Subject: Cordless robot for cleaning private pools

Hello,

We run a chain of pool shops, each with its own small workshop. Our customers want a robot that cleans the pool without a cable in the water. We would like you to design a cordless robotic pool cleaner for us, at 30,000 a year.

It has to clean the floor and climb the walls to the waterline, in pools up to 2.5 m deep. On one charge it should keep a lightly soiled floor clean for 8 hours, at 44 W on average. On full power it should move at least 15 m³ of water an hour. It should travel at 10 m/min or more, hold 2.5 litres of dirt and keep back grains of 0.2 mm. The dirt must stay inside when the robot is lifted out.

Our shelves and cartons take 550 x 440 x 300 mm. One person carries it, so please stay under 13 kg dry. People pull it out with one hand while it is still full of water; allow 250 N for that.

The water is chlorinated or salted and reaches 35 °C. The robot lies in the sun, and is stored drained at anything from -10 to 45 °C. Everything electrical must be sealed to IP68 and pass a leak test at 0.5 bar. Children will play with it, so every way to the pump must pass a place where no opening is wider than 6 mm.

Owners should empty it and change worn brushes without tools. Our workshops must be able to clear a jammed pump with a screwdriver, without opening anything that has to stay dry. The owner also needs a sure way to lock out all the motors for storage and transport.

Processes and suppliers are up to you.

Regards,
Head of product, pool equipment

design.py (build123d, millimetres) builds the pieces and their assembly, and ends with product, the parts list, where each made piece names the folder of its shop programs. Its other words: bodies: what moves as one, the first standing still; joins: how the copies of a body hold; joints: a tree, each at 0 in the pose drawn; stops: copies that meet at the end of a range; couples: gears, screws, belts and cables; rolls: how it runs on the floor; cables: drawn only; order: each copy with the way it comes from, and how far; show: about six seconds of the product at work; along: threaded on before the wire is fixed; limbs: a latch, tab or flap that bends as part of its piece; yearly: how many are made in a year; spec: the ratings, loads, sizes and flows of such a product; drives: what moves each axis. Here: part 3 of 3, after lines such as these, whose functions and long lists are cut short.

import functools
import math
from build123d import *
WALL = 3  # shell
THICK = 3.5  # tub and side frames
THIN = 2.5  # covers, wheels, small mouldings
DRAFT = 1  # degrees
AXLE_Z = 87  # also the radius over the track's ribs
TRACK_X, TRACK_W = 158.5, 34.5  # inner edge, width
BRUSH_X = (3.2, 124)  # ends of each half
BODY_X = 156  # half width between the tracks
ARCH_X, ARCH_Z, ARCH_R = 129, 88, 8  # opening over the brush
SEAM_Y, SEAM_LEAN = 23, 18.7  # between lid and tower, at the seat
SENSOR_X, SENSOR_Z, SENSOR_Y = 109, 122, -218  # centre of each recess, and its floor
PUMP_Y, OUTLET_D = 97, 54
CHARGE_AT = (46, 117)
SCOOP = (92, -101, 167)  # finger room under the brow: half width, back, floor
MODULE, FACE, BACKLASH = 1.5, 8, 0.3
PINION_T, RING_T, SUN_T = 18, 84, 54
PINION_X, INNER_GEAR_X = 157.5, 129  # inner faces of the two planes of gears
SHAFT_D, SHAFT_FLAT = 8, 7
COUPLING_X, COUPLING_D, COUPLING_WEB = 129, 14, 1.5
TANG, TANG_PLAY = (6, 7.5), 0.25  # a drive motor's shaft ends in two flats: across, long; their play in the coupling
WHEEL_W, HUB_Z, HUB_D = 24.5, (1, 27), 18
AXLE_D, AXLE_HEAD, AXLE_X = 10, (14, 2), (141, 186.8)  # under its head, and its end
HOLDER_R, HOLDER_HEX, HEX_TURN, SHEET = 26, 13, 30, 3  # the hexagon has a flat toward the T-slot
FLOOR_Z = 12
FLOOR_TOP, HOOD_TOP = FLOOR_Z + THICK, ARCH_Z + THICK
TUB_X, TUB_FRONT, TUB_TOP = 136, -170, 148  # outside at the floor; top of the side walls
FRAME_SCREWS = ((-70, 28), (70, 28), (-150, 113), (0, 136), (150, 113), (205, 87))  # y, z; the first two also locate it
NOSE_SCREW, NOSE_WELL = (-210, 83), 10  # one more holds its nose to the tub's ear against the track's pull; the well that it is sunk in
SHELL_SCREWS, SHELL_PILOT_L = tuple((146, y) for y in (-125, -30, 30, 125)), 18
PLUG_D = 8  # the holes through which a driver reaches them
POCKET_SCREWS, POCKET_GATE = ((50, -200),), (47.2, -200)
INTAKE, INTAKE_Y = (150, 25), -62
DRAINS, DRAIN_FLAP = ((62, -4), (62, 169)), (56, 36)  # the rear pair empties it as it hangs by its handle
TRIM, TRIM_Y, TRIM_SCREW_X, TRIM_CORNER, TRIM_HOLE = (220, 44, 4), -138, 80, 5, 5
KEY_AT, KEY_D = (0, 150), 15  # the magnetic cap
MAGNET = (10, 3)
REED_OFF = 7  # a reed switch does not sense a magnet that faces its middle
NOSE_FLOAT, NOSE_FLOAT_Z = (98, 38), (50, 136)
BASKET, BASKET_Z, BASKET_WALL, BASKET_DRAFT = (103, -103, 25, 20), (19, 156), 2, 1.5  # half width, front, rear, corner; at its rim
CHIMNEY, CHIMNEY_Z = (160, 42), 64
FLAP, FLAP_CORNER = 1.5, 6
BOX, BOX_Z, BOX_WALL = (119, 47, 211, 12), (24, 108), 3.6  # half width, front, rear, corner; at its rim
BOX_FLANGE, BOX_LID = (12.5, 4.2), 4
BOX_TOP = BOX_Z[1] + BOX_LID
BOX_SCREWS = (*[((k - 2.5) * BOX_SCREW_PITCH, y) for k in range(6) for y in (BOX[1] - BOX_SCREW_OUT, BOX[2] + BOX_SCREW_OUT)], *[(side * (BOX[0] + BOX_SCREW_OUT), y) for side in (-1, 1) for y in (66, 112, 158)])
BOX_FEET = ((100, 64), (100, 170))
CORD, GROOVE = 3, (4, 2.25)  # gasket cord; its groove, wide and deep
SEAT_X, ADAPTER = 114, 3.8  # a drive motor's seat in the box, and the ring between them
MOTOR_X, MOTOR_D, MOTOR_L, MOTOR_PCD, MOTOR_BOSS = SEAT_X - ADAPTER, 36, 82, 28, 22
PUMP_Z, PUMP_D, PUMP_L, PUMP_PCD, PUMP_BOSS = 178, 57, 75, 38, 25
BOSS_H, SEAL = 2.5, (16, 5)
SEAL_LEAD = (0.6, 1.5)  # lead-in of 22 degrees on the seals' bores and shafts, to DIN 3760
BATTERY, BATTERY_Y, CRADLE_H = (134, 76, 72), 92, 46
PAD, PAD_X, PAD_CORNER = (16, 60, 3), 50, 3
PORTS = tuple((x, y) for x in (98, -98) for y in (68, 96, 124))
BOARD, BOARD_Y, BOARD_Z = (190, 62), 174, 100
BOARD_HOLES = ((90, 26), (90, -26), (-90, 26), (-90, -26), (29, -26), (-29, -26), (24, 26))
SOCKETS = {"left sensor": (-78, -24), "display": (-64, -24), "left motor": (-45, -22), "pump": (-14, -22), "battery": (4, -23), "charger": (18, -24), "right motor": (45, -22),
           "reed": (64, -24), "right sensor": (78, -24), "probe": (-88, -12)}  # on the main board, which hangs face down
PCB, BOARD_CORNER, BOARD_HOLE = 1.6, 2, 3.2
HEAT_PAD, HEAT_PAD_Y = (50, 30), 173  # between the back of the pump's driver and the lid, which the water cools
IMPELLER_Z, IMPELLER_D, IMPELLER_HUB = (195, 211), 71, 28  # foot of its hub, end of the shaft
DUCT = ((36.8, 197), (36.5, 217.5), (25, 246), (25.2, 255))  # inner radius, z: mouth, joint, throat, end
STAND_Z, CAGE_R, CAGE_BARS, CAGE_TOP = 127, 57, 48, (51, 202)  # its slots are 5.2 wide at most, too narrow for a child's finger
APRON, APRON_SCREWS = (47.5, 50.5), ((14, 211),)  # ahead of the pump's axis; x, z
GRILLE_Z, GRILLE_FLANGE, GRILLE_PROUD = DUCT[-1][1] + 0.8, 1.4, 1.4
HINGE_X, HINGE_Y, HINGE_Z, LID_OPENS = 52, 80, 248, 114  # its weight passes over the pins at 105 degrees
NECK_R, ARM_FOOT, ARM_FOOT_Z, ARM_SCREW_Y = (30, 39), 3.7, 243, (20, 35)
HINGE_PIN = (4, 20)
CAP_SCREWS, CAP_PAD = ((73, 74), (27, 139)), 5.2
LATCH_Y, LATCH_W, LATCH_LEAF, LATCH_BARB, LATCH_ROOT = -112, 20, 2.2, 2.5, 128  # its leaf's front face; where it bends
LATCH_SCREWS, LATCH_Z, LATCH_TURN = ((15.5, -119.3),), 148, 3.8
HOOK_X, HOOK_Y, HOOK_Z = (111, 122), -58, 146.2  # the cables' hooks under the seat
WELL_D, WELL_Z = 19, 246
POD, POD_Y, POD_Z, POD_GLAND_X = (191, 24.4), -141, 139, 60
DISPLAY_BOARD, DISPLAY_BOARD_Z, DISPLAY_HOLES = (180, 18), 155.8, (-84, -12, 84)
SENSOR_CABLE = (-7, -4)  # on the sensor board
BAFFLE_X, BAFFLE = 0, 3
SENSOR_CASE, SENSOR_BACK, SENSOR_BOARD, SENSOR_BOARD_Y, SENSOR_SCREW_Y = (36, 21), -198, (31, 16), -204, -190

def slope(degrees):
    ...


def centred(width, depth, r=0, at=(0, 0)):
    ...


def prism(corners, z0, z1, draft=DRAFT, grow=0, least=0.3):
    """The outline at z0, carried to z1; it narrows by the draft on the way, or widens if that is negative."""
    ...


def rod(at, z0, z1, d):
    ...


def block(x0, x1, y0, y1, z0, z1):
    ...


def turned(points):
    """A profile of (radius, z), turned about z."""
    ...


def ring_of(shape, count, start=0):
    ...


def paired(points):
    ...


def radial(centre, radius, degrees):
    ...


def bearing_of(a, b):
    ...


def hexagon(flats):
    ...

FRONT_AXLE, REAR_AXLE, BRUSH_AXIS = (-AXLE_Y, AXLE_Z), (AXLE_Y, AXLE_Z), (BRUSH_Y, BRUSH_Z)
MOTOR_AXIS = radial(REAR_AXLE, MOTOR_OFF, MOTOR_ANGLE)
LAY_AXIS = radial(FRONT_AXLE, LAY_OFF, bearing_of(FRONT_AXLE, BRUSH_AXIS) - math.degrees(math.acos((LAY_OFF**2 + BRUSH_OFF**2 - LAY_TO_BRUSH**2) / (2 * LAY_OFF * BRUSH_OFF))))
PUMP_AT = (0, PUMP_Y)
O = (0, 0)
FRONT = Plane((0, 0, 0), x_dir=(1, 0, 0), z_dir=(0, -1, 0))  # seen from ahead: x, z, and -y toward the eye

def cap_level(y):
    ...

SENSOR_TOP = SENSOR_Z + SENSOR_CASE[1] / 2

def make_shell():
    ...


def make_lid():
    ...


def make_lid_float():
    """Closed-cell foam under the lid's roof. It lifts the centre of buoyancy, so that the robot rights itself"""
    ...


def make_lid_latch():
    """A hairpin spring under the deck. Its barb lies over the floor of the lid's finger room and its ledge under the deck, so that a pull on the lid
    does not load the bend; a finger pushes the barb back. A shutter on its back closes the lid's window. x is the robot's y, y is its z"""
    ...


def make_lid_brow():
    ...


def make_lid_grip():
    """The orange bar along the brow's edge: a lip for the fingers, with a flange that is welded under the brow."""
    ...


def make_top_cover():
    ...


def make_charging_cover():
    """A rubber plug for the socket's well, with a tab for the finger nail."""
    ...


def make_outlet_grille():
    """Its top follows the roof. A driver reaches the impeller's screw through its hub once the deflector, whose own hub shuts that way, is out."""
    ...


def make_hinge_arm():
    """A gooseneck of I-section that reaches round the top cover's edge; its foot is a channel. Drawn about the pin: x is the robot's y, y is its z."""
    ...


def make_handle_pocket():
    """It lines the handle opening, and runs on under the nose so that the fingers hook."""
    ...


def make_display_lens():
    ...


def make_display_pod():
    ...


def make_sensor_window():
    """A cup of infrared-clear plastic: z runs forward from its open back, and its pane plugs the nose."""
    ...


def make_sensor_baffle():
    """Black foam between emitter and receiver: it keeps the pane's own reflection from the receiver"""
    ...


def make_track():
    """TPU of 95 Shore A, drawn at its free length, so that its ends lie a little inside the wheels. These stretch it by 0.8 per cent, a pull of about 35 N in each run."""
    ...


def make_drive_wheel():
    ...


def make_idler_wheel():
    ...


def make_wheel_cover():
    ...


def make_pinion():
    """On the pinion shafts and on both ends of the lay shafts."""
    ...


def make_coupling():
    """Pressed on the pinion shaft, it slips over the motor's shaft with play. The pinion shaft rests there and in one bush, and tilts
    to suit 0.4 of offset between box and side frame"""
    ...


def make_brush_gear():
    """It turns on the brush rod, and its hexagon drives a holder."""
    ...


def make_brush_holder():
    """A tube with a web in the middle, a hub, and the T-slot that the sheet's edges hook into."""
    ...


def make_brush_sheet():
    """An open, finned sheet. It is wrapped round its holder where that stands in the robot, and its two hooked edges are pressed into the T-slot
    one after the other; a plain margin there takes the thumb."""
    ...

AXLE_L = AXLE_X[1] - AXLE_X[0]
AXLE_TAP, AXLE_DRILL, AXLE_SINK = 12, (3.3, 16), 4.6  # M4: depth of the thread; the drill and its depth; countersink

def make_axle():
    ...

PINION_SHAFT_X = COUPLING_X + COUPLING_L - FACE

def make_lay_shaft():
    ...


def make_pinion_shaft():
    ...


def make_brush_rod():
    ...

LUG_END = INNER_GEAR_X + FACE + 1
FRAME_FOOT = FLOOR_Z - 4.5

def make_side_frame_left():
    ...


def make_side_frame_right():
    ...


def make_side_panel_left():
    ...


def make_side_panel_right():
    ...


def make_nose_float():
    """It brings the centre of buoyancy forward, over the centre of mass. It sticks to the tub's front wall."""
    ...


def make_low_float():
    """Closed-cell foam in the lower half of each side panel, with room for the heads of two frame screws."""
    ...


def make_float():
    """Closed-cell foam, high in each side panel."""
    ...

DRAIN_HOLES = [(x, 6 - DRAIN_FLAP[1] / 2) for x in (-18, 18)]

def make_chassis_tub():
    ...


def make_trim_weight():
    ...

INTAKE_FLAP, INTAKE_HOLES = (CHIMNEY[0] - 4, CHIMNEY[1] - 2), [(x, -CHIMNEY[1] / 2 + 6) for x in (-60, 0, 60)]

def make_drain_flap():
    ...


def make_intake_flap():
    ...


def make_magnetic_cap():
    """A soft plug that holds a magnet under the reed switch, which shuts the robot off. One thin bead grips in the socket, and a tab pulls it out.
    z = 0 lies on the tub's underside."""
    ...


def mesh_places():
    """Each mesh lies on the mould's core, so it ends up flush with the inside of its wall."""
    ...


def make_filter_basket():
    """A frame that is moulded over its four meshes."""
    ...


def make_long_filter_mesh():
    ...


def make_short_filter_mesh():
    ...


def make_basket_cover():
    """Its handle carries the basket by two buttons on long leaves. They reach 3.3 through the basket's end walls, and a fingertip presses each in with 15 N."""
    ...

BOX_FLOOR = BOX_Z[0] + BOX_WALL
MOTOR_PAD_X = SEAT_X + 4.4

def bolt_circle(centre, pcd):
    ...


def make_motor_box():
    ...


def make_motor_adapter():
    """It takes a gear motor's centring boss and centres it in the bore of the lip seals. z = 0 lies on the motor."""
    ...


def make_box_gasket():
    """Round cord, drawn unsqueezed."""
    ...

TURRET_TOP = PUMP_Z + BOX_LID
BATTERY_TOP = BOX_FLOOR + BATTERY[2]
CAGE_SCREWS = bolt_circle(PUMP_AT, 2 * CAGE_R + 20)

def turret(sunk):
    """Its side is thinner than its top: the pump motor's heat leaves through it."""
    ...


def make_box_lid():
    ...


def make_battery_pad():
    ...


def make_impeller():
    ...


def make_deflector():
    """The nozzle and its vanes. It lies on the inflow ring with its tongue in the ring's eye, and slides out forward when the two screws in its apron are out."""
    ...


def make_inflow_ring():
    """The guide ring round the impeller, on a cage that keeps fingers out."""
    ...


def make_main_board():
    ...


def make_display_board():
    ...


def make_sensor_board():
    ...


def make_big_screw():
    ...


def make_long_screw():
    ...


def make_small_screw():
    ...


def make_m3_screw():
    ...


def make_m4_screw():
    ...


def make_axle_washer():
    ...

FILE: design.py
def bush(bore, outside, length, flange):
    with BuildPart() as part:
        add(turned([(bore / 2, 1 - length), (outside / 2 - 0.45, 1 - length), (outside / 2, 1.8 - length), (outside / 2, 0), (flange / 2, 0), (flange / 2, 1), (bore / 2 + 0.3, 1), (bore / 2, 0.7)]))
    return part.part


def make_wheel_bush():
    return bush(AXLE_D, 12, 10, 18)


def make_shaft_bush():
    return bush(SHAFT_D, 10, 7.5, 15)


def make_lip_seal():
    r, outside, wide = SHAFT_D / 2, SEAL[0] + 0.3, SEAL[1]  # its rubber coat is made oversize
    with BuildPart() as seal:
        add(turned([(r + 1, 0), (outside / 2 - 0.3, 0), (outside / 2, 0.4), (outside / 2, wide - 0.4), (outside / 2 - 0.3, wide), (outside / 2 - 1, wide), (outside / 2 - 1, 1.4), (r + 1.8, 1.4), (r + 1.9, 4.6), (r + 0.8, 4.6), (r - 0.2, 3.6), (r + 0.9, 1.4)]))
    return seal.part


def motor_case(d, length, boss, pcd, thread, joint):
    with BuildPart() as case:
        add([rod(O, 0, -length, d), rod(O, 0, BOSS_H, boss)])
        chamfer([e for e in case.edges().filter_by(GeomType.CIRCLE) if e.radius > d / 2 - 1], 0.6)
        add([turned([(d / 2 - 0.5, z), (d, z), (d, z - 0.8), (d / 2 - 0.5, z - 0.8)]) for z in (-8, -joint, 6 - length)], mode=Mode.SUBTRACT)  # joints of its covers
        add([rod(O, -8, 5, SHAFT_D + 0.1), *(rod(at, -7, 1, thread) for at in bolt_circle(O, pcd))], mode=Mode.SUBTRACT)
    return case.part


def make_drive_motor():
    return motor_case(MOTOR_D, MOTOR_L, MOTOR_BOSS, MOTOR_PCD, 3, 34)


def make_pump_motor():
    return motor_case(PUMP_D, PUMP_L, PUMP_BOSS, PUMP_PCD, 4, 12)


def motor_shaft(length):
    """Polished where the seals run, and coned at its end so that it slips through their lips."""
    r, (less, run) = SHAFT_D / 2, SEAL_LEAD
    return turned([(0, -8), (r, -8), (r, length - run), (r - less, length), (0, length)])


def ramped_flat(height, start):
    """What a flat takes off a motor's shaft. It runs out in a ramp, which spares the seals."""
    return Plane.XZ * prism([(height, 60, 0), (height, start, 0), (height + 2, start - 3.5, 0), (height + 2, 60, 0)], -SHAFT_D, SHAFT_D, 0)


DRIVE_SHAFT, PUMP_SHAFT = 26, IMPELLER_Z[1] - PUMP_Z


def make_drive_motor_shaft():
    with BuildPart() as shaft:
        add(motor_shaft(DRIVE_SHAFT))
        add(ring_of(ramped_flat(TANG[0] / 2, DRIVE_SHAFT - TANG[1]), 2), mode=Mode.SUBTRACT)
    return shaft.part


def make_pump_motor_shaft():
    with BuildPart() as shaft:
        add(motor_shaft(PUMP_SHAFT))
        add([ramped_flat(SHAFT_FLAT - SHAFT_D / 2, PUMP_SHAFT - FACE - 0.5), rod(O, PUMP_SHAFT - 10, PUMP_SHAFT + 1, 4)], mode=Mode.SUBTRACT)
    return shaft.part


def rounded_block(size, r):
    with BuildPart() as part:
        Box(*size, align=(Align.CENTER, Align.CENTER, Align.MIN))
        fillet(part.edges(), r)
    return part.part


def make_battery():
    return rounded_block(BATTERY, 5)


def make_desiccant_bag():
    return rounded_block((26, 40, 12), 4)


def make_heat_pad():
    with BuildPart() as pad:
        Box(*HEAT_PAD, BOX_Z[1] - BOARD_Z, align=(Align.CENTER, Align.CENTER, Align.MIN))
    return pad.part


def make_reed_switch():
    return rounded_block((24, 7, 6), 1)


def make_magnet():
    with BuildPart() as magnet:
        add(rod(O, 0, MAGNET[1], MAGNET[0]))
        chamfer(magnet.edges().filter_by(GeomType.CIRCLE), 0.17)
    return magnet.part


def make_hinge_pin():
    with BuildPart() as pin:
        add(rod(O, 0, HINGE_PIN[1], HINGE_PIN[0]))
        chamfer(pin.edges().filter_by(GeomType.CIRCLE), 0.4)
    return pin.part


def fitting(thread, flats, above, bore=0):
    """A part that screws through a wall: its thread points to -z, and `above` is its outline over the hexagon."""
    with BuildPart() as part:
        add([rod(O, -8 - 2 * (thread > 8), 0, thread), prism(hexagon(flats), 0, 3.5, 0), turned([(0, 3.5), *above, (0, above[-1][1])])])
        if bore:
            add(rod(O, -11, 30, bore), mode=Mode.SUBTRACT)
    return part.part


CABLE_D = 4


SOCKET_NOSE, PLUG_L, BOOT_L = (4.5, 11), 36, 20


def make_lead_socket():
    """An M8 socket to IEC 61076-2-104, with its leads potted in."""
    with BuildPart() as socket:
        add(fitting(12, 15, [(4, 3.5), (4, SOCKET_NOSE[1])]))
        add(rod(O, SOCKET_NOSE[0], SOCKET_NOSE[1], 5.6) - block(2.1, 3, -0.6, 0.6, 0, 20), mode=Mode.SUBTRACT)
    return socket.part


def make_lead_plug():
    """Its mate, moulded on the cable. It is slim enough to pass through an M12 locknut."""
    low, high = SOCKET_NOSE
    with BuildPart() as body:
        add(turned([(4, low), (4.6, low), (5, low + 0.4), (5, high + 3), (4.2, high + 3), (4.2, high + 4), (4.8, high + 4), (4.8, PLUG_L - 9), (2.8, PLUG_L), (0, PLUG_L), (0, high), (4, high)]))
    return body.part


def make_display_gland():
    return fitting(8, 11, [(4, 3.5), (4, 5), (6, 5), (6, 11), (4.5, 14)], CABLE_D)


def make_test_valve():
    return fitting(12, 15, [(4, 3.5), (4, 7), (5.5, 7), (5.5, 17), (4.5, 18)])


def make_water_probe():
    with BuildPart() as probe:
        add([fitting(12, 15, [(7, 3.5), (7, 9)]), *(rod(at, 9, 19, 2.5) for at in paired([(3.5, 0)]))])
    return probe.part


def make_charging_socket():
    """Its back stands in the water: the terminals are potted, and a boot is moulded over them and the cable's end."""
    with BuildPart() as socket:
        add([rod(O, -10, 0, 12), rod(O, 0, 2.5, 17), rod(O, 2.5, 9, 14), turned([(0, -BOOT_L), (3, -BOOT_L), (5, -14), (5, -10), (0, -10)])])
        add(rod(O, 1, 10, 10.5), mode=Mode.SUBTRACT)
        add([rod(at, 1, 8, 2) for at in paired([(2.5, 0)])])
    return socket.part


def thin_nut(thread, flats, high):
    corner = flats / math.sqrt(3)
    with BuildPart() as nut:
        add(prism(hexagon(flats), 0, high, 0))
        add(turned([(thread / 2, 0), (flats / 2, 0), (corner + 0.1, 0.09 * thread), (corner + 0.1, high - 0.09 * thread), (flats / 2, high), (thread / 2, high)]), mode=Mode.INTERSECT)
    return nut.part


def make_locknut():
    return thin_nut(12, 18, 6)


def make_display_locknut():
    return thin_nut(8, 13, 4)


def make_gap_filler():
    with BuildPart() as filler:
        add(turret(BOX_LID))
        add([rod(PUMP_AT, 0, PUMP_Z + 1, PUMP_D), rod(PUMP_AT, 0, BOX_Z[1], 2 * PUMP_D)], mode=Mode.SUBTRACT)
    return filler.part


def make_hole_plug():
    r = PLUG_D / 2
    with BuildPart() as plug:
        add(turned([(0, -1.2), (r + 1, -1.2), (r + 1.5, -0.7), (r + 1.5, 0), (r + 0.1, 0), (r + 0.1, WALL + 0.2), (r + 0.5, WALL + 0.5), (r - 0.6, WALL + 2.5), (r - 1.5, WALL + 2.5), (r - 1.5, 0.5), (0, 0.5)]))
    return plug.part


def make_sensor_potting():
    with BuildPart() as resin:
        add(prism(centred(*SENSOR_CASE, 3), -1, SENSOR_BACK - SENSOR_BOARD_Y, 0.6, -2) - block(-30, 30, -30, 30, -2, 0.5))
        add(rod(SENSOR_CABLE, -1, 10, CABLE_D), mode=Mode.SUBTRACT)
    return resin.part


# ======================================================================
# Where the copies stand
# ======================================================================
SIDES = {"left": 1, "right": -1}
DOWN = Rot(180, 0, 0)


def outward(side, at, x, turn=0):
    """At (y, z) and x from the middle, with z pointing out of that side and y up."""
    return Plane((side * x, *at), x_dir=(0, side, 0), z_dir=(side, 0, 0)).location * Rot(Z=turn)


def inward(side, at, x):
    return outward(side, at, x) * DOWN


def phases(side):
    """The turns at which the teeth mesh: motor pinion, lay pinions, brush gear. The brush stands with its seam down."""
    toward = lambda a, b: bearing_of((side * a[0], a[1]), (side * b[0], b[1]))
    motor, lay, brush = toward(REAR_AXLE, MOTOR_AXIS), toward(FRONT_AXLE, LAY_AXIS), toward(LAY_AXIS, BRUSH_AXIS)
    tooth = 360 / PINION_T
    facing = 180 + tooth / 2
    on_lay = lay + facing + lay * SUN_T / PINION_T
    on_brush = brush + facing + brush - on_lay
    return motor - motor * RING_T / PINION_T, on_lay, on_brush - tooth * round((on_brush + HEX_TURN + 90) / tooth)


def sensor_place(side):
    return Pos(side * SENSOR_X, SENSOR_BACK, SENSOR_Z) * FRONT.location


def hinge_place(side):
    return Pos(side * HINGE_X, HINGE_Y, HINGE_Z) * Plane.YZ.location


WHEELS = [(side, at) for side in (1, -1) for at in (REAR_AXLE, FRONT_AXLE)]
PUMP = Pos(*PUMP_AT)
TRIM_Z = FLOOR_TOP + 9
LEAD_PORTS, PROBE_PORT, VALVE_PORT = [PORTS[k] for k in (0, 1, 3, 4)], PORTS[2], PORTS[5]
REED_AT = (KEY_AT[0] - REED_OFF, KEY_AT[1], BOX_FLOOR)
NOSE_FLOAT_Y = TUB_FRONT + THICK - (NOSE_FLOAT_Z[0] - FLOOR_Z) * slope(DRAFT)

if __name__ == "__main__":
    big, small, m3, m4 = make_big_screw(), make_small_screw(), make_m3_screw(), make_m4_screw()
    pinion, shaft_bush, wheel_bush, seal, hole_plug, locknut = make_pinion(), make_shaft_bush(), make_wheel_bush(), make_lip_seal(), make_hole_plug(), make_locknut()
    track, drive_wheel, idler_wheel, wheel_cover, axle, washer = make_track(), make_drive_wheel(), make_idler_wheel(), make_wheel_cover(), make_axle(), make_axle_washer()
    motor, motor_axle, adapter, lay_shaft, foam, low_foam = make_drive_motor(), make_drive_motor_shaft(), make_motor_adapter(), make_lay_shaft(), make_float(), make_low_float()
    brush_gear, holder, sheet = make_brush_gear(), make_brush_holder(), make_brush_sheet()
    window, sensor_board, potting, arm, pin = make_sensor_window(), make_sensor_board(), make_sensor_potting(), make_hinge_arm(), make_hinge_pin()
    long_mesh, short_mesh, drain_flap, pad, weight = make_long_filter_mesh(), make_short_filter_mesh(), make_drain_flap(), make_battery_pad(), make_trim_weight()
    lead_socket, lead_plug, coupling, pinion_shaft, baffle, long_screw = make_lead_socket(), make_lead_plug(), make_coupling(), make_pinion_shaft(), make_sensor_baffle(), make_long_screw()
    assembly = Compound(children=[
        Pos() * make_chassis_tub(),  # Chassis tub-1
        *[Pos(0, TRIM_Y, TRIM_Z + k * TRIM[2]) * weight for k in (0, 1)],  # Trim weight
        *[Pos(*at, TRIM_Z + 2 * TRIM[2]) * long_screw for at in paired([(TRIM_SCREW_X, TRIM_Y)])],  # Trim screw
        *[Pos(*at, FLOOR_Z - FLAP) * drain_flap for at in paired(DRAINS)],  # Drain flap
        Pos(*KEY_AT, FLOOR_Z) * make_magnetic_cap(),  # Magnetic cap-1
        Pos(*KEY_AT, FLOOR_Z + 5) * make_magnet(),  # Cap magnet-1
        Pos(0, NOSE_FLOAT_Y, NOSE_FLOAT_Z[0]) * make_nose_float(),  # Nose float-1
        Pos() * make_handle_pocket(),  # Handle pocket-1
        *[Pos(*at, ARCH_Z) * DOWN * big for at in paired(POCKET_SCREWS)],  # Pocket screw
        # motor box
        Pos() * make_motor_box(),  # Motor box-1
        *[Pos(*at, FLOOR_Z) * DOWN * big for at in paired(BOX_FEET)],  # Foot screw
        *[outward(s, MOTOR_AXIS, MOTOR_X) * motor for s in (1, -1)],  # Drive motor
        *[outward(s, MOTOR_AXIS, MOTOR_X, phases(s)[0]) * motor_axle for s in (1, -1)],  # Drive motor shaft
        *[outward(s, MOTOR_AXIS, MOTOR_X) * adapter for s in (1, -1)],  # Motor adapter
        *[outward(s, at, MOTOR_PAD_X) * m3 for s in (1, -1) for at in bolt_circle(MOTOR_AXIS, MOTOR_PCD)],  # Drive motor screw
        *[outward(s, MOTOR_AXIS, SEAT_X + BOSS_H + k * SEAL[1]) * seal for s in (1, -1) for k in (0, 1)],  # Lip seal
        *[PUMP * Pos(Z=PUMP_Z + BOSS_H + k * SEAL[1]) * seal for k in (0, 1)],  # Lip seal
        Pos(0, BATTERY_Y, BOX_FLOOR) * make_battery(),  # Battery-1
        *[Pos(*at, BATTERY_TOP) * pad for at in paired([(PAD_X, BATTERY_Y)])],  # Battery pad
        Pos(*REED_AT) * make_reed_switch(),  # Reed switch-1
        Pos(97, BATTERY_Y, BOX_FLOOR) * make_desiccant_bag(),  # Desiccant bag-1
        Pos(Z=BOX_Z[1] - GROOVE[1] + CORD / 2) * make_box_gasket(),  # Box gasket-1
        Pos() * make_box_lid(),  # Box lid-1
        *[Pos(*at, BOX_TOP) * big for at in BOX_SCREWS],  # Box screw
        *[Pos(*at, BOX_TOP) * lead_socket for at in LEAD_PORTS],  # Lead socket
        *[Pos(*at, BOX_TOP) * lead_plug for at in LEAD_PORTS],  # Lead plug
        Pos(*PROBE_PORT, BOX_TOP) * make_water_probe(),  # Water probe-1
        Pos(*VALVE_PORT, BOX_TOP) * make_test_valve(),  # Test valve-1
        *[Pos(*at, BOX_Z[1] - 6) * locknut for at in (*LEAD_PORTS, PROBE_PORT, VALVE_PORT)],  # Locknut
        Pos(-SOCKETS["pump"][0], HEAT_PAD_Y, BOARD_Z) * make_heat_pad(),  # Heat pad-1
        Pos(0, BOARD_Y, BOARD_Z) * Rot(0, 180, 0) * make_main_board(),  # Main board-1
        *[Pos(-x, BOARD_Y + y, BOARD_Z - PCB) * DOWN * small for x, y in BOARD_HOLES],  # Board screw
        # pump
        PUMP * Pos(Z=PUMP_Z) * make_pump_motor(),  # Pump motor-1
        PUMP * Pos(Z=PUMP_Z) * make_pump_motor_shaft(),  # Pump motor shaft-1
        *[Pos(*at, TURRET_TOP) * m4 for at in bolt_circle(PUMP_AT, PUMP_PCD)],  # Pump motor screw
        Pos() * make_gap_filler(),  # Gap filler-1
        PUMP * make_impeller(),  # Impeller-1
        PUMP * Pos(Z=IMPELLER_Z[1] + THIN) * m4,  # Impeller screw-1
        PUMP * make_deflector(),  # Deflector-1
        PUMP * make_inflow_ring(),  # Inflow ring-1
        *[Pos(*at, STAND_Z + 3) * big for at in CAGE_SCREWS],  # Pump screw
        *[Pos(x, PUMP_Y - APRON[1], z) * FRONT.location * big for x, z in paired(APRON_SCREWS)],  # Deflector screw
        # basket
        Pos() * make_filter_basket(),  # Filter basket-1
        *[place * long_mesh for place in mesh_places()[:2]],  # Long filter mesh
        *[place * short_mesh for place in mesh_places()[2:]],  # Short filter mesh
        Pos(0, INTAKE_Y, CHIMNEY_Z) * make_intake_flap(),  # Intake flap-1
        Pos() * make_basket_cover(),  # Basket cover-1
        # shell
        Pos() * make_shell(),  # Shell-1
        *[Pos(*at, TUB_TOP - WALL) * DOWN * big for at in paired(SHELL_SCREWS)],  # Shell screw
        Pos() * make_display_pod(),  # Display pod-1
        Pos() * make_display_lens(),  # Display lens-1
        Pos(0, POD_Y, DISPLAY_BOARD_Z) * make_display_board(),  # Display board-1
        *[Pos(x, POD_Y, DISPLAY_BOARD_Z + PCB) * small for x in DISPLAY_HOLES],  # Display screw
        Pos(POD_GLAND_X, POD_Y, POD_Z) * DOWN * make_display_gland(),  # Display gland-1
        Pos(POD_GLAND_X, POD_Y, POD_Z + 2) * make_display_locknut(),  # Display locknut-1
        *[sensor_place(s) * window for s in (1, -1)],  # Sensor window
        *[sensor_place(s) * Pos(Z=SENSOR_BACK - SENSOR_BOARD_Y) * sensor_board for s in (1, -1)],  # Sensor board
        *[sensor_place(s) * Pos(BAFFLE_X) * Plane.YZ.location * baffle for s in (1, -1)],  # Sensor baffle
        *[sensor_place(s) * potting for s in (1, -1)],  # Sensor potting
        *[Pos(*at, SENSOR_TOP - 2) * DOWN * small for at in paired([(SENSOR_X, SENSOR_SCREW_Y)])],  # Sensor screw
        Pos() * make_top_cover(),  # Top cover-1
        *[Pos(*at, cap_level(at[1]) - CAP_PAD) * DOWN * big for at in paired(CAP_SCREWS)],  # Top cover screw
        PUMP * Pos(Z=GRILLE_Z) * make_outlet_grille(),  # Outlet grille-1

        Pos(*CHARGE_AT, WELL_Z) * make_charging_socket(),  # Charging socket-1
        Pos(*CHARGE_AT, WELL_Z - THIN - 6) * locknut,  # Locknut
        Pos(*CHARGE_AT, WELL_Z) * Rot(Z=35) * make_charging_cover(),  # Charging cover-1
        # lid
        Pos() * make_lid(),  # Lid-1
        Pos() * make_lid_brow(),  # Lid brow-1
        Pos() * make_lid_grip(),  # Lid grip-1
        Pos() * make_lid_float(),  # Lid float-1
        *[hinge_place(s) * arm for s in (1, -1)],  # Hinge arm
        *[hinge_place(s) * Pos(Z=-HINGE_PIN[1] / 2) * pin for s in (1, -1)],  # Hinge pin
        *[Pos(s * HINGE_X, y, ARM_FOOT_Z - ARM_FOOT) * DOWN * small for s in (1, -1) for y in ARM_SCREW_Y],  # Hinge screw
        Plane.YZ.location * make_lid_latch(),  # Lid latch-1
        *[Pos(*at, LATCH_Z - 2.6) * DOWN * small for at in paired(LATCH_SCREWS)],  # Latch screw
        # brushes
        outward(1, BRUSH_AXIS, 0) * make_brush_rod(),  # Brush rod-1
        *[outward(s, BRUSH_AXIS, BRUSH_X[0], phases(s)[2] + HEX_TURN) * holder for s in (1, -1)],  # Brush holder
        *[outward(s, BRUSH_AXIS, BRUSH_X[0], phases(s)[2] + HEX_TURN) * sheet for s in (1, -1)],  # Brush sheet
        *[inward(s, BRUSH_AXIS, BRUSH_X[0]) * shaft_bush for s in (1, -1)],  # Brush bush
        *[outward(s, BRUSH_AXIS, INNER_GEAR_X, phases(s)[2]) * brush_gear for s in (1, -1)],  # Brush gear
        # side frames and running gear
        Plane.YZ.location * make_side_frame_left(),  # Side frame left-1
        Plane.YZ.location * make_side_frame_right(),  # Side frame right-1
        *[outward(s, at, BODY_X - NOSE_WELL * (at == NOSE_SCREW)) * big for s in (1, -1) for at in (*FRAME_SCREWS, NOSE_SCREW)],  # Frame screw
        *[Pos(*at, FRAME_FOOT + 0.1) * hole_plug for at in paired(SHELL_SCREWS)],  # Hole plug
        *[place * shaft_bush for s in (1, -1) for place in (outward(s, MOTOR_AXIS, BODY_X), outward(s, LAY_AXIS, BODY_X), inward(s, LAY_AXIS, LUG_END + 0.3))],  # Shaft bush
        *[outward(s, LAY_AXIS, INNER_GEAR_X, phases(s)[1]) * lay_shaft for s in (1, -1)],  # Lay shaft
        *[outward(s, MOTOR_AXIS, PINION_SHAFT_X, phases(s)[0]) * pinion_shaft for s in (1, -1)],  # Pinion shaft
        *[outward(s, MOTOR_AXIS, COUPLING_X, phases(s)[0]) * coupling for s in (1, -1)],  # Coupling
        *[outward(s, at, x, phases(s)[k]) * pinion for s in (1, -1) for at, x, k in ((MOTOR_AXIS, PINION_X, 0), (LAY_AXIS, PINION_X, 1), (LAY_AXIS, INNER_GEAR_X, 1))],  # Pinion
        *[outward(s, at, AXLE_X[0]) * axle for s, at in WHEELS],  # Axle
        *[outward(s, REAR_AXLE, TRACK_X) * drive_wheel for s in (1, -1)],  # Drive wheel
        *[outward(s, FRONT_AXLE, TRACK_X) * idler_wheel for s in (1, -1)],  # Idler wheel
        *[place * wheel_bush for s, at in WHEELS for place in (inward(s, at, TRACK_X + HUB_Z[0]), outward(s, at, TRACK_X + HUB_Z[1]))],  # Wheel bush
        *[outward(s, at, AXLE_X[1]) * washer for s, at in WHEELS],  # Axle washer
        *[outward(s, at, AXLE_X[1] + 1) * m4 for s, at in WHEELS],  # Axle screw
        *[outward(s, at, TRACK_X) * wheel_cover for s, at in WHEELS],  # Wheel cover
        *[outward(s, (0, AXLE_Z), TRACK_X) * track for s in (1, -1)],  # Track
        *[outward(s, O, BODY_X + 0.25) * foam for s in (1, -1)],  # Float
        *[outward(s, O, BODY_X + 0.25) * low_foam for s in (1, -1)],  # Low float
        Plane.YZ.location * make_side_panel_left(),  # Side panel left-1
        Plane.YZ.location * make_side_panel_right(),  # Side panel right-1
    ])


# ======================================================================
# The product
# ======================================================================
def copies(name, *numbers):
    """Copies by number; one number n alone means 1 to n."""
    return [f"{name}-{k}" for k in (range(1, numbers[0] + 1) if len(numbers) == 1 else numbers)]


def put(names, way=None, travel=30, **more):
    return {"put": [names] if isinstance(names, str) else names, **({"from": list(way), "travel": travel} if way else {}), **more}


def made(name, material, finish, **more):
    return {name: {"folder": name.lower().replace(" ", "_"), "material": material, "finish": finish, **more}}


def thread(male, d, pitch, at, z0, z1):
    return {"male": male, "d": d, "pitch": pitch, "from": [*at, z0], "to": [*at, z1]}


UP, BELOW, AHEAD, BEHIND, LEFT = (0, 0, 1), (0, 0, -1), (0, -1, 0), (0, 1, 0), (1, 0, 0)
SILVER, SMOKE, GRAPHITE, BLACK, WHITE = "#c9cacd paint", "#1b1c21 plastic", "#3b3c3f plastic", "#151517 plastic", "#e9e7df plastic"
STEEL = {"material": "stainless steel 316", "finish": "stainless steel"}
DRIVE_MOTOR = "brushless planetary gear motor 36 mm, 24 V, 27:1, 110 rpm, 0.6 N m, 0.7 A, Hall encoder"
PUMP_MOTOR = "brushless DC motor 57 mm, 24 V, 85 W, 2850 rpm, 0.28 N m, 4.4 A, Hall encoder"
THROUGH_WALL = [thread(True, 12, 1.5, O, 0, -10)]
SHAFT_BUSH = {"bought": "flanged plain bush 8 x 10 x 7.5, flange 15, acetal", "material": "acetal (POM)", "finish": "dark grey plastic", "grams": 0.45}
PIECES = {
    **made("Shell", "ABS", SILVER), **made("Side frame left", "ABS", SILVER), **made("Side frame right", "ABS", SILVER), **made("Chassis tub", "ASA", BLACK, set=True),
    **made("Lid", "PC", SMOKE), **made("Lid brow", "PC", SMOKE), **made("Lid grip", "PC", "#f0641e plastic"), **made("Top cover", "PC", SMOKE), **made("Hinge arm", "PA6-GF30", BLACK),
    **made("Lid latch", "acetal (POM)", BLACK),
    **made("Outlet grille", "ASA", GRAPHITE), **made("Charging cover", "silicone", "dark grey rubber"), **made("Handle pocket", "ASA", "#4a4b4e plastic"),
    **made("Display lens", "PC", "#0c0c0e plastic"), **made("Display pod", "PC", BLACK), **made("Sensor window", "PC", "#14090b plastic"),
    **made("Side panel left", "ASA", GRAPHITE), **made("Side panel right", "ASA", GRAPHITE), **made("Wheel cover", "ASA", GRAPHITE), **made("Float", "foam", "white foam"), **made("Low float", "foam", "white foam"),
    **made("Nose float", "foam", "white foam"), **made("Lid float", "foam", "black foam"), **made("Sensor baffle", "foam", "black foam"), **made("Motor adapter", "PA6-GF30", BLACK), **made("Coupling", "PA6-GF30", WHITE),
    **made("Track", "TPU", "black rubber"), **made("Drive wheel", "acetal (POM)", BLACK), **made("Idler wheel", "acetal (POM)", BLACK),
    **made("Pinion", "PA6-GF30", WHITE), **made("Brush gear", "acetal (POM)", WHITE), **made("Brush holder", "ASA", BLACK),
    **made("Brush sheet", "TPE", "black rubber"),
    **made("Axle", **STEEL, threads=[thread(False, 4, 0.7, O, AXLE_L, AXLE_L - AXLE_TAP)]), **made("Lay shaft", **STEEL), **made("Pinion shaft", **STEEL), **made("Brush rod", **STEEL), **made("Trim weight", **STEEL),
    **made("Drain flap", "silicone", "grey rubber"), **made("Intake flap", "silicone", "grey rubber"), **made("Magnetic cap", "TPE", "#f0641e rubber"),
    **made("Filter basket", "PP", WHITE, set=True), **made("Basket cover", "PP", "#8d949b plastic"), **made("Long filter mesh", "fabric", "white fabric"), **made("Short filter mesh", "fabric", "white fabric"),
    **made("Motor box", "PC-ABS V0", "#26272a plastic"), **made("Box lid", "PC-ABS V0", "#26272a plastic"), **made("Box gasket", "silicone", "#c2452d rubber"), **made("Battery pad", "foam", "black foam"),
    **made("Impeller", "PA6-GF30", GRAPHITE), **made("Deflector", "PP-GF30", BLACK), **made("Inflow ring", "ABS", GRAPHITE),
    **made("Main board", "FR4", "green"), **made("Display board", "FR4", "green"), **made("Sensor board", "FR4", "green"),
    "Drive motor": {"bought": DRIVE_MOTOR, "material": "steel and zinc", "finish": "steel", "grams": 400, "threads": [thread(False, 3, 0.5, at, 0, -7) for at in bolt_circle(O, MOTOR_PCD)]},
    "Drive motor shaft": {"bought": DRIVE_MOTOR, **STEEL, "grams": 13},
    "Pump motor": {"bought": PUMP_MOTOR, "material": "steel and aluminium", "finish": "blackened steel", "grams": 800, "threads": [thread(False, 4, 0.7, at, 0, -7) for at in bolt_circle(O, PUMP_PCD)]},
    "Pump motor shaft": {"bought": PUMP_MOTOR, **STEEL, "grams": 18, "threads": [thread(False, 4, 0.7, O, PUMP_SHAFT, PUMP_SHAFT - 10)]},
    "Battery": {"bought": "lithium-ion battery pack 7S4P, 25.2 V 14 Ah, 352 Wh, with protection board and thermistor", "material": "cells in shrink sleeve", "finish": "blue plastic", "grams": 1600},
    "Lip seal": {"bought": "rotary shaft seal 8 x 16 x 5, FKM, stainless spring", "material": "rubber FKM", "finish": "black rubber", "grams": 1.6},
    "Wheel bush": {"bought": "flanged plain bush 10 x 12 x 10, flange 18, acetal", "material": "acetal (POM)", "finish": "dark grey plastic", "grams": 0.71},
    "Shaft bush": SHAFT_BUSH, "Brush bush": SHAFT_BUSH,
    "Lead socket": {"bought": "keyed M8 panel socket with potted leads, mounting thread M12 x 1.5 with O-ring, 30 V 4 A, IP68", "material": "pa6", "finish": "black plastic", "grams": 5,
                    "threads": [*THROUGH_WALL, thread(True, 8, 1, O, SOCKET_NOSE[1], 3.5)]},
    "Lead plug": {"bought": "keyed M8 cable plug, screw-locked, moulded on its lead, 30 V 4 A, IP68", "material": "pa6", "finish": "black plastic", "grams": 4, "threads": [thread(False, 8, 1, O, *SOCKET_NOSE)]},
    "Heat pad": {"bought": "soft thermal pad 2 W/mK, 50 x 30, adhesive on one side", "material": "silicone", "finish": "#e9b7c0 rubber", "grams": 28},
    "Display gland": {"bought": "cable gland M8, with sealing ring, nylon, IP68", "material": "pa6", "finish": "light grey", "grams": 2, "threads": [thread(True, 8, 1.25, O, 0, -8)]},
    "Water probe": {"bought": "water sensor, two stainless electrodes, M12 x 1.5 with O-ring, IP68", "material": "pa6", "finish": "black plastic", "grams": 7, "threads": THROUGH_WALL},
    "Test valve": {"bought": "capped vent and leak-test valve M12 x 1.5 with O-ring, IP68", **STEEL, "grams": 16, "threads": THROUGH_WALL},
    "Charging socket": {"bought": "two-pin charging socket M12 x 1.5 with O-ring, potted and moulded on its lead, 30 V 5 A, IP68 front and back", "material": "pa6", "finish": "black plastic", "grams": 7, "threads": THROUGH_WALL},
    "Locknut": {"bought": "nylon gland locknut, M12 x 1.5", "material": "pa6", "finish": "light grey", "grams": 1.1, "threads": [thread(False, 12, 1.5, O, 0, 6)]},
    "Display locknut": {"bought": "nylon gland locknut, M8", "material": "pa6", "finish": "light grey", "grams": 0.5, "threads": [thread(False, 8, 1.25, O, 0, 4)]},
    "Reed switch": {"bought": "potted changeover reed switch, 30 V 0.5 A", "material": "ABS", "finish": "white plastic", "grams": 3},
    "Desiccant bag": {"bought": "silica gel bag 10 g", "material": "paper", "finish": "#d9b98a paint", "grams": 10},
    "Sensor potting": {"bought": "polyurethane potting resin", "material": "resin", "finish": "black plastic", "grams": 3},
    "Gap filler": {"bought": "thermal gap filler 2 W/mK, cures in place", "material": "silicone", "finish": "#e9b7c0 rubber", "grams": 42},
    "Hole plug": {"bought": "blind rubber plug for an 8 mm hole, wall 3 mm", "material": "rubber EPDM", "finish": "grey rubber", "grams": 0.3},
    "Cap magnet": {"bought": "MAGNET 10x3"},  # epoxy-coated
    "Hinge pin": {"bought": "grooved pin ISO 8742, 4 x 20, stainless A4", **STEEL, "grams": 2},
    "Axle washer": {"bought": "large washer ISO7093 M4, 12 x 1, stainless A4", **STEEL, "grams": 0.8},
    "Drive motor screw": {"bought": "pan head sealing screw M3 x 14 with O-ring and locking patch, stainless A4", **STEEL, "grams": 1.1, "threads": [thread(True, 3, 0.5, O, 0, -14)]},
    "Pump motor screw": {"bought": "pan head sealing screw M4 x 10 with O-ring and locking patch, stainless A4", **STEEL, "grams": 2, "threads": [thread(True, 4, 0.7, O, 0, -10)]},
    **{f"{name} screw": {"bought": "pan head screw M4 x 10 with locking patch, stainless A4", **STEEL, "grams": 2, "threads": [thread(True, 4, 0.7, O, 0, -10)]} for name in ("Axle", "Impeller")},
    **{f"{name} screw": {"bought": "TAPPING 3.5x13", **STEEL} for name in ("Pocket", "Foot", "Box", "Pump", "Deflector", "Shell", "Top cover", "Frame")},
    "Trim screw": {"bought": "TAPPING 3.5x16", **STEEL},
    **{f"{name} screw": {"bought": "TAPPING 2.9x9.5", **STEEL} for name in ("Board", "Display", "Sensor", "Hinge", "Latch")},
}

BODIES = {
    "frame": ["Chassis tub-1"],
    "impeller": ["Pump motor shaft-1", "Impeller-1", "Impeller screw-1"],
    "lid": ["Lid-1", "Lid brow-1", "Lid grip-1", "Lid float-1", *copies("Hinge arm", 2), *copies("Hinge pin", 2), *copies("Hinge screw", 4)],
    "basket": ["Filter basket-1", *copies("Long filter mesh", 2), *copies("Short filter mesh", 2), "Intake flap-1", "Basket cover-1"],
}
JOINTS = [
    {"name": "impeller", "type": "hinge", "on": "frame", "moves": "impeller", "at": [*PUMP_AT, PUMP_Z], "axis": BELOW},
    {"name": "lid", "type": "hinge", "on": "frame", "moves": "lid", "at": [0, HINGE_Y, HINGE_Z], "axis": [-1, 0, 0], "range": [0, LID_OPENS], "holds_by": ["Lid latch-1", "Lid-1"], "after": {"latch": LATCH_TURN}},
    {"name": "basket", "type": "slide", "on": "frame", "moves": "basket", "at": [0, INTAKE_Y, BASKET_Z[0]], "axis": UP, "range": [0, 170], "comes_out": True, "holds_by": "hand", "after": {"latch": LATCH_TURN, "lid": LID_OPENS}},
]
JOINS = [
    *[["Chassis tub-1", name, "stake"] for name in copies("Drain flap", 4)], ["Magnetic cap-1", "Chassis tub-1", "press"], ["Cap magnet-1", "Magnetic cap-1", "press"], ["Nose float-1", "Chassis tub-1", "glue"],
    *[[name, "Motor box-1", "press"] for name in copies("Lip seal", 4)], *[[name, "Box lid-1", "press"] for name in copies("Lip seal", 5, 6)],
    ["Gap filler-1", "Box lid-1", "glue"], ["Heat pad-1", "Box lid-1", "glue"], ["Reed switch-1", "Motor box-1", "glue"], ["Desiccant bag-1", "Motor box-1", "glue"], *[[name, "Battery-1", "glue"] for name in copies("Battery pad", 2)],
    *[["Filter basket-1", name, "overmould"] for name in copies("Long filter mesh", 2) + copies("Short filter mesh", 2)], ["Filter basket-1", "Intake flap-1", "stake"], ["Basket cover-1", "Filter basket-1", "snap"],
    ["Display lens-1", "Display pod-1", "weld"], ["Display lens-1", "Shell-1", "glue"], ["Charging cover-1", "Top cover-1", "press"],
    ["Lid brow-1", "Lid-1", "weld"], ["Lid float-1", "Lid-1", "glue"], ["Lid grip-1", "Lid brow-1", "weld"], ["Outlet grille-1", "Top cover-1", "glue"],
]
COUPLES, DRIVES, BOX_STEPS, SHELL_STEPS, SIDE_STEPS = [], [], [], [], []
for n, (name, side) in enumerate(SIDES.items(), 1):
    out, back, frame = (side, 0, 0), (-side, 0, 0), f"Side frame {name}-1"
    motor_pinion, outer_pinion, inner_pinion = copies("Pinion", 3 * n - 2, 3 * n - 1, 3 * n)
    bushes, axles = copies("Shaft bush", 3 * n - 2, 3 * n - 1, 3 * n), copies("Axle", 2 * n - 1, 2 * n)
    BODIES |= {
        f"{name} motor": [f"Drive motor shaft-{n}", f"Coupling-{n}", f"Pinion shaft-{n}", motor_pinion],
        f"{name} lay shaft": [f"Lay shaft-{n}", outer_pinion, inner_pinion],
        f"{name} brush": [f"Brush gear-{n}", f"Brush holder-{n}", f"Brush sheet-{n}", f"Brush bush-{n}"],
    }
    wheel_steps = []
    for k, wheel, body in ((2 * n - 1, f"Drive wheel-{n}", f"{name} drive"), (2 * n, f"Idler wheel-{n}", f"{name} idler")):
        inner, outer = copies("Wheel bush", 2 * k - 1, 2 * k)
        BODIES[body] = [wheel, inner, outer, f"Wheel cover-{k}"]
        JOINS += [[inner, wheel, "press"], [outer, wheel, "press"], [f"Wheel cover-{k}", wheel, "snap"]]
        wheel_steps += [{"group": body, "steps": [put(wheel), put(inner, back, 15), put(outer, out, 15)]}, put(f"@{body}", out, 40), put(f"Axle washer-{k}", out), put(f"Axle screw-{k}", out)]
    for body, at, x in (("drive", REAR_AXLE, TRACK_X + 14), ("idler", FRONT_AXLE, TRACK_X + 14), ("motor", MOTOR_AXIS, MOTOR_X), ("lay shaft", LAY_AXIS, 147), ("brush", BRUSH_AXIS, 64)):
        JOINTS.append({"name": f"{name} {body}", "type": "hinge", "on": "frame", "moves": f"{name} {body}", "at": [side * x, *at], "axis": LEFT})
    COUPLES += [
        {"follows": f"{name} motor", "drive": f"{name} drive", "ratio": RING_T / PINION_T, "between": [motor_pinion, f"Drive wheel-{n}"]},
        {"follows": f"{name} idler", "drive": f"{name} drive", "between": [f"Idler wheel-{n}", f"Drive wheel-{n}"], "belt": f"Track-{n}"},
        {"follows": f"{name} lay shaft", "drive": f"{name} idler", "ratio": -SUN_T / PINION_T, "between": [outer_pinion, f"Idler wheel-{n}"]},
        {"follows": f"{name} brush", "drive": f"{name} lay shaft", "ratio": -1, "between": [f"Brush gear-{n}", inner_pinion]},
    ]
    DRIVES.append({"joint": f"{name} drive", "by": [f"Drive motor-{n}", f"Drive motor shaft-{n}"], "rated": 2.5, "peak": 7, "speed": 141})
    JOINS += [
        *[[part, frame, "press"] for part in bushes + axles], [motor_pinion, f"Pinion shaft-{n}", "press"], [f"Coupling-{n}", f"Pinion shaft-{n}", "press"],
        [outer_pinion, f"Lay shaft-{n}", "press"], [inner_pinion, f"Lay shaft-{n}", "press"],
        [f"Brush gear-{n}", f"Brush holder-{n}", "press"], [f"Brush bush-{n}", f"Brush holder-{n}", "press"], [f"Brush sheet-{n}", f"Brush holder-{n}", "press"], [f"Side panel {name}-1", frame, "snap"],
        [f"Hinge pin-{n}", f"Hinge arm-{n}", "press"], [f"Sensor potting-{n}", f"Sensor window-{n}", "glue"], [f"Sensor baffle-{n}", f"Sensor window-{n}", "glue"],
        *[[f"Hole plug-{k}", frame, "press"] for k in range(n, 9, 2)],
    ]
    BOX_STEPS += [
        *[put(seal_name, out, 20) for seal_name in copies("Lip seal", 2 * n - 1, 2 * n)],  # with grease between each pair
        put(f"Motor adapter-{n}", path=[[-side * 25, 0, 0], [0, 0, 80]]), put([f"Drive motor-{n}", f"Drive motor shaft-{n}"], path=[[-side * 27, 0, 0], [0, 0, 80]]), put(copies("Drive motor screw", *range(4 * n - 3, 4 * n + 1)), out),
    ]
    SHELL_STEPS += [
        {"group": f"{name} sensor", "steps": [put(f"Sensor window-{n}"), put(f"Sensor baffle-{n}", BEHIND), put(f"Sensor board-{n}", BEHIND), put(f"Sensor potting-{n}", in_place="poured")]},
        put(f"@{name} sensor", path=[[0, 4, 0], [0, 0, -70]]), put(f"Sensor screw-{n}", BELOW, 70),
    ]
    SIDE_STEPS += [
        {"group": f"{name} frame", "steps": [put(frame), put(axles, back, 60), put(bushes[:2], out, 15), put(bushes[2], back, 20), put(f"Lay shaft-{n}", out, 45), put(outer_pinion, out, 15), put(inner_pinion, back, 15),
                                             put(f"Pinion shaft-{n}", out, 45), put(motor_pinion, out, 15), put(f"Coupling-{n}", back, 15)]},
        put(f"@{name} frame", out, 50), put(copies("Frame screw", *range(7 * n - 6, 7 * n + 1)), out), *wheel_steps, put(f"Track-{n}", out, 45),
        {"group": f"{name} panel", "steps": [put(f"Side panel {name}-1"), put(f"Float-{n}", back, 45), put(f"Low float-{n}", back, 45)]}, put(f"@{name} panel", out, 50), put(copies("Wheel cover", 2 * n - 1, 2 * n), out),
    ]

ORDER = [
    put("Chassis tub-1"), put(copies("Drain flap", 4), BELOW, 10), *[put(name, UP, 140) for name in copies("Trim weight", 2)], put(copies("Trim screw", 2), UP, 140), put("Nose float-1", path=[[0, 5, 0], [0, 0, 110]]),
    {"group": "motor box", "steps": [
        put("Motor box-1"), *BOX_STEPS, put(["Reed switch-1", "Desiccant bag-1", "Battery-1", "Box gasket-1"], UP, 90), put(copies("Battery pad", 2), UP),
        {"group": "box lid", "steps": [
            put("Box lid-1"), put("Lip seal-5", UP, 20), put("Lip seal-6", UP, 20), put(["Pump motor-1", "Pump motor shaft-1"], BELOW, 110), put(copies("Pump motor screw", 4), UP), put("Gap filler-1", in_place="poured"),
            put([*copies("Lead socket", 4), "Water probe-1", "Test valve-1"], UP), put(copies("Locknut", 6), BELOW, 15), put("Heat pad-1", BELOW), put("Main board-1", BELOW), put(copies("Board screw", len(BOARD_HOLES)), BELOW)]},
        put("@box lid", UP, 100), put(copies("Box screw", len(BOX_SCREWS)), UP),  # battery, drive motors and reed switch are plugged in with the lid held 100 above the box, which is then leak-tested as a closed unit
        put("Impeller-1", UP), put("Impeller screw-1", UP), put("Inflow ring-1", UP, 140), put(copies("Pump screw", 4), UP, 140), put("Deflector-1", AHEAD, 110), put(copies("Deflector screw", 2), AHEAD)]},
    put("@motor box", UP, 140), put(copies("Foot screw", 4), BELOW), put("Handle pocket-1", UP, 70), put(copies("Pocket screw", 2), BELOW, 90),
    *[step for n, (name, side) in enumerate(SIDES.items(), 1) for step in (
        {"group": f"{name} brush", "steps": [put(f"Brush holder-{n}"), put(f"Brush bush-{n}", (-side, 0, 0), 15)]},
        put(f"@{name} brush", AHEAD, 70), put(f"Brush gear-{n}", (side, 0, 0), 50))],
    put("Brush rod-1", LEFT, 310), *SIDE_STEPS, put(copies("Brush sheet", 2), in_place="wound"),
    {"group": "basket", "steps": [
        put(copies("Long filter mesh", 2) + copies("Short filter mesh", 2)), put("Filter basket-1", BELOW, 140), put("Intake flap-1", UP, 100), put("Basket cover-1", UP, 50)]},
    put("@basket", UP, 140),
    {"group": "shell", "steps": [
        put("Shell-1"), *SHELL_STEPS,
        {"group": "display", "steps": [put("Display pod-1"), put("Display gland-1", BELOW), put("Display locknut-1", UP), put("Display board-1", UP), put(copies("Display screw", 3), UP), put("Display lens-1", UP)]},
        put("@display", UP, 45),
        {"group": "lid", "steps": [
            put("Lid-1"), {"group": "brow", "steps": [put("Lid brow-1"), put("Lid grip-1", BELOW)]}, put("@brow", UP, 60), put("Lid float-1", BELOW, 100),
            put(copies("Hinge arm", 2), BELOW, 90), put(copies("Hinge screw", 4), BELOW, 90), put("Hinge pin-1", LEFT, 18), put("Hinge pin-2", (-1, 0, 0), 18),
            {"group": "top cover", "steps": [put("Top cover-1"), put("Outlet grille-1", BELOW, 45), put("Charging socket-1", UP), put("Locknut-7", BELOW), put("Charging cover-1", UP)]},
            put("@top cover", path=[[0, 5.5, 0], [0, 60 * slope(SEAM_LEAN), 60]])]},
        put("@lid", UP, 100), put(copies("Top cover screw", 4), BELOW, 160), put("Lid latch-1", path=[[0, 3.2, 0], [0, 0, -100]]), put(copies("Latch screw", 2), BELOW, 80)]},
    put(copies("Lead plug", 4), UP, 15),  # with the shell held above, on the slack of its four leads; for service a hand reaches them through the basket bay
    put("@shell", UP, 200), put(copies("Shell screw", 8), BELOW, 160), put(copies("Hole plug", 8), BELOW, 15),
    {"group": "magnetic cap", "steps": [put("Magnetic cap-1"), put("Cap magnet-1", UP, 10)]}, put("@magnetic cap", BELOW, 15),
]


def cable(d, finish, *stations):
    return {"d": d, "finish": finish, "through": [["frame", list(at), list(Vector(way).normalized())] for at, way in stations]}


def plug(name, pin=0):
    """The last two stations of a cable that rises into a socket of the main board."""
    x, y = pin - SOCKETS[name][0], BOARD_Y + SOCKETS[name][1]
    return ((x, y, BOARD_Z - 20), UP), ((x, y, BOARD_Z - 8), UP)


def through_hook(x):
    return [((x, HOOK_Y + dy, HOOK_Z + 2.3 + CABLE_D / 2), BEHIND) for dy in (-8, 8)]


def into_plug(port, level):
    """The end of a lead from the shell: it comes from behind at that level, and drops into its plug."""
    return [((port[0], port[1] + 16, level), AHEAD), ((*port, BOX_TOP + PLUG_L), BELOW)]


def service_loop(x, far, port, level):
    """A lead runs on past its socket and turns back: the slack on which the shell is lifted."""
    return [((x, far, level - 28), BEHIND), ((x - math.copysign(3, x), far + 14, level - 14), UP), ((x - math.copysign(8, x), far, level), AHEAD), *into_plug(port, level)]


def sensor_lead(side, port):
    x, z = side * SENSOR_X + SENSOR_CABLE[0], SENSOR_Z + SENSOR_CABLE[1]
    return cable(CABLE_D, "black rubber", ((x, SENSOR_BOARD_Y, z), BEHIND), ((x, SENSOR_BACK + 14, z), BEHIND), *through_hook(side * (HOOK_X[0] + 2.4)), ((side * 113, 10, 151), BEHIND), *service_loop(side * 114, 130, port, 171))


def socket_lead(port, name, *stations):
    """From the back of a socket in the box's lid to the main board."""
    return cable(CABLE_D, "black rubber", ((*port, BOX_TOP - 10), BELOW), *stations, *plug(name))


def motor_lead(side, name):
    """With a loop of slack in front of its motor."""
    x, (y, z) = -SOCKETS[name][0], MOTOR_AXIS
    out, back = (side, 0, 0), (-side, 0, 0)
    return cable(CABLE_D, "grey rubber", ((x, y - MOTOR_D / 2, z), AHEAD), ((x + side * 14, y - 31, z - 6), (side, 0, -0.4)), ((side * 94, y - 27, z - 15), out), ((side * 108, y - 26, z - 2), UP),
                 ((side * 94, y - 26, z + 11), back), ((x + side * 16, y - 29, z + 12), back), *plug(name))


# Rails
#   25.2 V (21 to 29.4), 5.8 A with all three motors at their rating: battery with its protection board > 10 A fuse F1 > main switch Q1 on the main board
#   Charger, 29.4 V 2.5 A: charging socket > 4 A fuse F2 > blocking diode D2 > charge switch Q2, which is open unless the controller reads 0 to 45 C on the pack's thermistor
#   5 V, 1 A: converter U4, fed by the battery or the charger, for the Hall sensors and the beeper.   3.3 V, 0.8 A: regulator U5, for the controller, the display and the infrared sensors.
# Loads and inputs
#   left and right drive motor (0.7 A, limited to 2 A) with their Hall sensors: drivers U1 and U3, motor leads
#   pump motor (4.4 A, limited to 6 A) with its Hall sensors: driver U2, pump lead
#   display and keys: I2C, display lead.   Infrared sensors: a 38 kHz output and a digital input each, sensor leads.   Water probe: analogue input, probe lead
#   The four leads from the shell end in sealed plugs on the box's lid; the charger's has three poles, the others four
#   stop: the resting contact of the changeover reed switch holds Q1 on. The magnetic cap opens it, which cuts all three drives, and so does a break in the reed lead
CABLES = [
    cable(5, "red rubber", ((-18, BATTERY_Y + BATTERY[1] / 2, 80), BEHIND), ((-18, 152, 62), (0, 0.6, -1)), ((-17, 178, 44), BEHIND), ((0, 195, 44), LEFT), ((16, 179, 44), AHEAD),
          ((3, 158, 52), (-0.6, -0.7, 0.8)), *plug("battery")),
    *[motor_lead(side, f"{name} motor") for name, side in SIDES.items()],
    cable(5, "grey rubber", ((-12, PUMP_Y + 24, PUMP_Z - PUMP_L + 2), BEHIND), ((-12, 138, 89), BELOW), ((-12, 138, 80), BELOW), ((1, 145, 64), (2, 1, 0)), *plug("pump")),
    *[cable(1.5, colour, ((REED_AT[0] - 12, KEY_AT[1] - pin, BOX_FLOOR + 3), (-1, 0, 0)), ((-98, 147 - pin, BOX_FLOOR + 3), (-1, 0, 0)), ((-109, 144 - pin, 42), UP), ((-98, 143 - pin, 53), LEFT), *plug("reed", pin))
      for colour, pin in (("white rubber", 1), ("blue rubber", -1))],
    cable(2.5, "grey rubber", ((*PROBE_PORT, BOX_TOP - 10), BELOW), ((97, 128, 84), (-0.1, 0.4, -1)), ((92, 148, 71), (-0.25, 1, 0)), *plug("probe")),
    *[socket_lead(port, f"{name} sensor", ((side * 92, 100, 62), (-0.2 * side, 1, 0)), ((side * 83, 130, 62), (-0.3 * side, 1, 0))) for (name, side), port in zip(SIDES.items(), (PORTS[0], PORTS[3]))],
    socket_lead(PORTS[1], "display", ((90, 116, 76), (-0.5, 1, -0.5)), ((77, 138, 67), (-0.7, 0.8, 0))),
    socket_lead(PORTS[4], "charger", ((-92, 118, 72), (0.4, 1, -0.6)), ((-66, 142, 66), LEFT), ((-38, 143, 64), (1, 0.2, 0))),
    sensor_lead(1, PORTS[0]), sensor_lead(-1, PORTS[3]),
    cable(CABLE_D, "black rubber", ((POD_GLAND_X, POD_Y, DISPLAY_BOARD_Z), BELOW), ((POD_GLAND_X, POD_Y, POD_Z - 16), BELOW), ((82, POD_Y, 102), LEFT), ((120, -108, 124), (0.1, 1, 0.9)), *through_hook(HOOK_X[1] - 4.1),
          ((119, 20, 149), BEHIND), *service_loop(121, 155, PORTS[1], 164)),
    cable(CABLE_D, "black rubber", ((*CHARGE_AT, WELL_Z - BOOT_L), BELOW), ((53, 127, 206), (0.3, 0.6, -1)), ((46, 154, 172), (-0.5, 0.65, -0.7)), ((-10, 192, 142), (-1, 0.2, -0.1)), ((-72, 186, 146), (-1, -0.5, 0.2)),
          ((-96, 146, 162), (-0.15, -1, 0.15)), *into_plug(PORTS[4], 164)),
]

LIMBS = [
    {"name": "latch", "of": "Lid latch-1", "box": [[LATCH_Y - 3.1, LATCH_ROOT, -LATCH_W], [LATCH_Y + 7, SCOOP[2] + 8, LATCH_W]], "at": [0, LATCH_Y + LATCH_LEAF / 2, LATCH_ROOT], "axis": [-1, 0, 0], "range": [0, LATCH_TURN]},
    {"name": "intake flap", "of": "Intake flap-1", "box": [[-90, INTAKE_HOLES[0][1] + 5, -1], [90, 30, 3]], "at": [0, INTAKE_Y + INTAKE_HOLES[0][1] + 5, CHIMNEY_Z + FLAP], "axis": LEFT, "range": [0, 70]},
    *[{"name": f"drain flap {n}", "of": f"Drain flap-{n}", "box": [[-40, DRAIN_HOLES[0][1] + 5, -1], [40, 30, 3]], "at": [0, y + DRAIN_HOLES[0][1] + 5, FLOOR_Z - FLAP], "axis": [-1, 0, 0], "range": [0, 20]}
      for n, (_, y) in enumerate(paired(DRAINS), 1)],
]

product = {
    "name": "Cordless tracked robotic pool cleaner (underwater robot)",
    "yearly": 30000,
    "pieces": PIECES,
    "bodies": BODIES,
    "joins": JOINS,
    "joints": JOINTS,
    "stops": [{"joint": "lid", "at": 0, "between": ["Lid-1", "Shell-1"]}, {"joint": "lid", "at": LID_OPENS, "between": ["Hinge arm-1", "Top cover-1"]},
              {"joint": "basket", "at": 0, "between": ["Filter basket-1", "Chassis tub-1"]}],
    "limbs": LIMBS,
    "couples": COUPLES,
    "drives": [*DRIVES, {"joint": "impeller", "by": ["Pump motor-1", "Pump motor shaft-1"], "rated": 0.28, "peak": 0.38, "speed": 2850 * 6}],
    "rolls": {"along": AHEAD, "wheels": [[f"{name} {wheel}", f"{wheel.title()} wheel-{n}"] for n, name in enumerate(SIDES, 1) for wheel in ("drive", "idler")]},
    "cables": CABLES,
    "order": ORDER,
    "show": [
        {"move": {"roll": 400, "impeller": 2880, "intake flap": 60}, "seconds": 2.5, "steady": True},
        {"move": {"latch": LATCH_TURN, "intake flap": 0}, "seconds": 0.3}, {"move": {"lid": LID_OPENS}, "seconds": 1}, {"move": {"basket": 160}, "seconds": 1},
        {"move": {"basket": 0}, "seconds": 0.7}, {"move": {"lid": 0}, "seconds": 0.7}, {"move": {"latch": 0}, "seconds": 0.2},
    ],
    "spec": {"size": [495, 395, 265], "grams": 11600, "volts": 25.2, "watts": 44, "run_hours": 8, "ip": 68, "depth_m": 2.5, "use": "outdoor, wet", "celsius": [-10, 45], "ambient": 35,
             "flows": [{"of": "water", "bar": 0.1, "in": [0, INTAKE_Y, FLOOR_Z + 2], "out": [*radial(PUMP_AT, 22, 30), DUCT[-1][1] + 3], "open": {"intake flap": 70}}],
             "loads": [{"on": "Shell-1", "newtons": 250, "way": [0, -1, 0], "at": [0, -201, 140]},  # lifted by its handle, full of water
                       {"in": "Motor box-1", "bar": 0.5}]},  # the leak test; twice what 2.5 m of water press
}
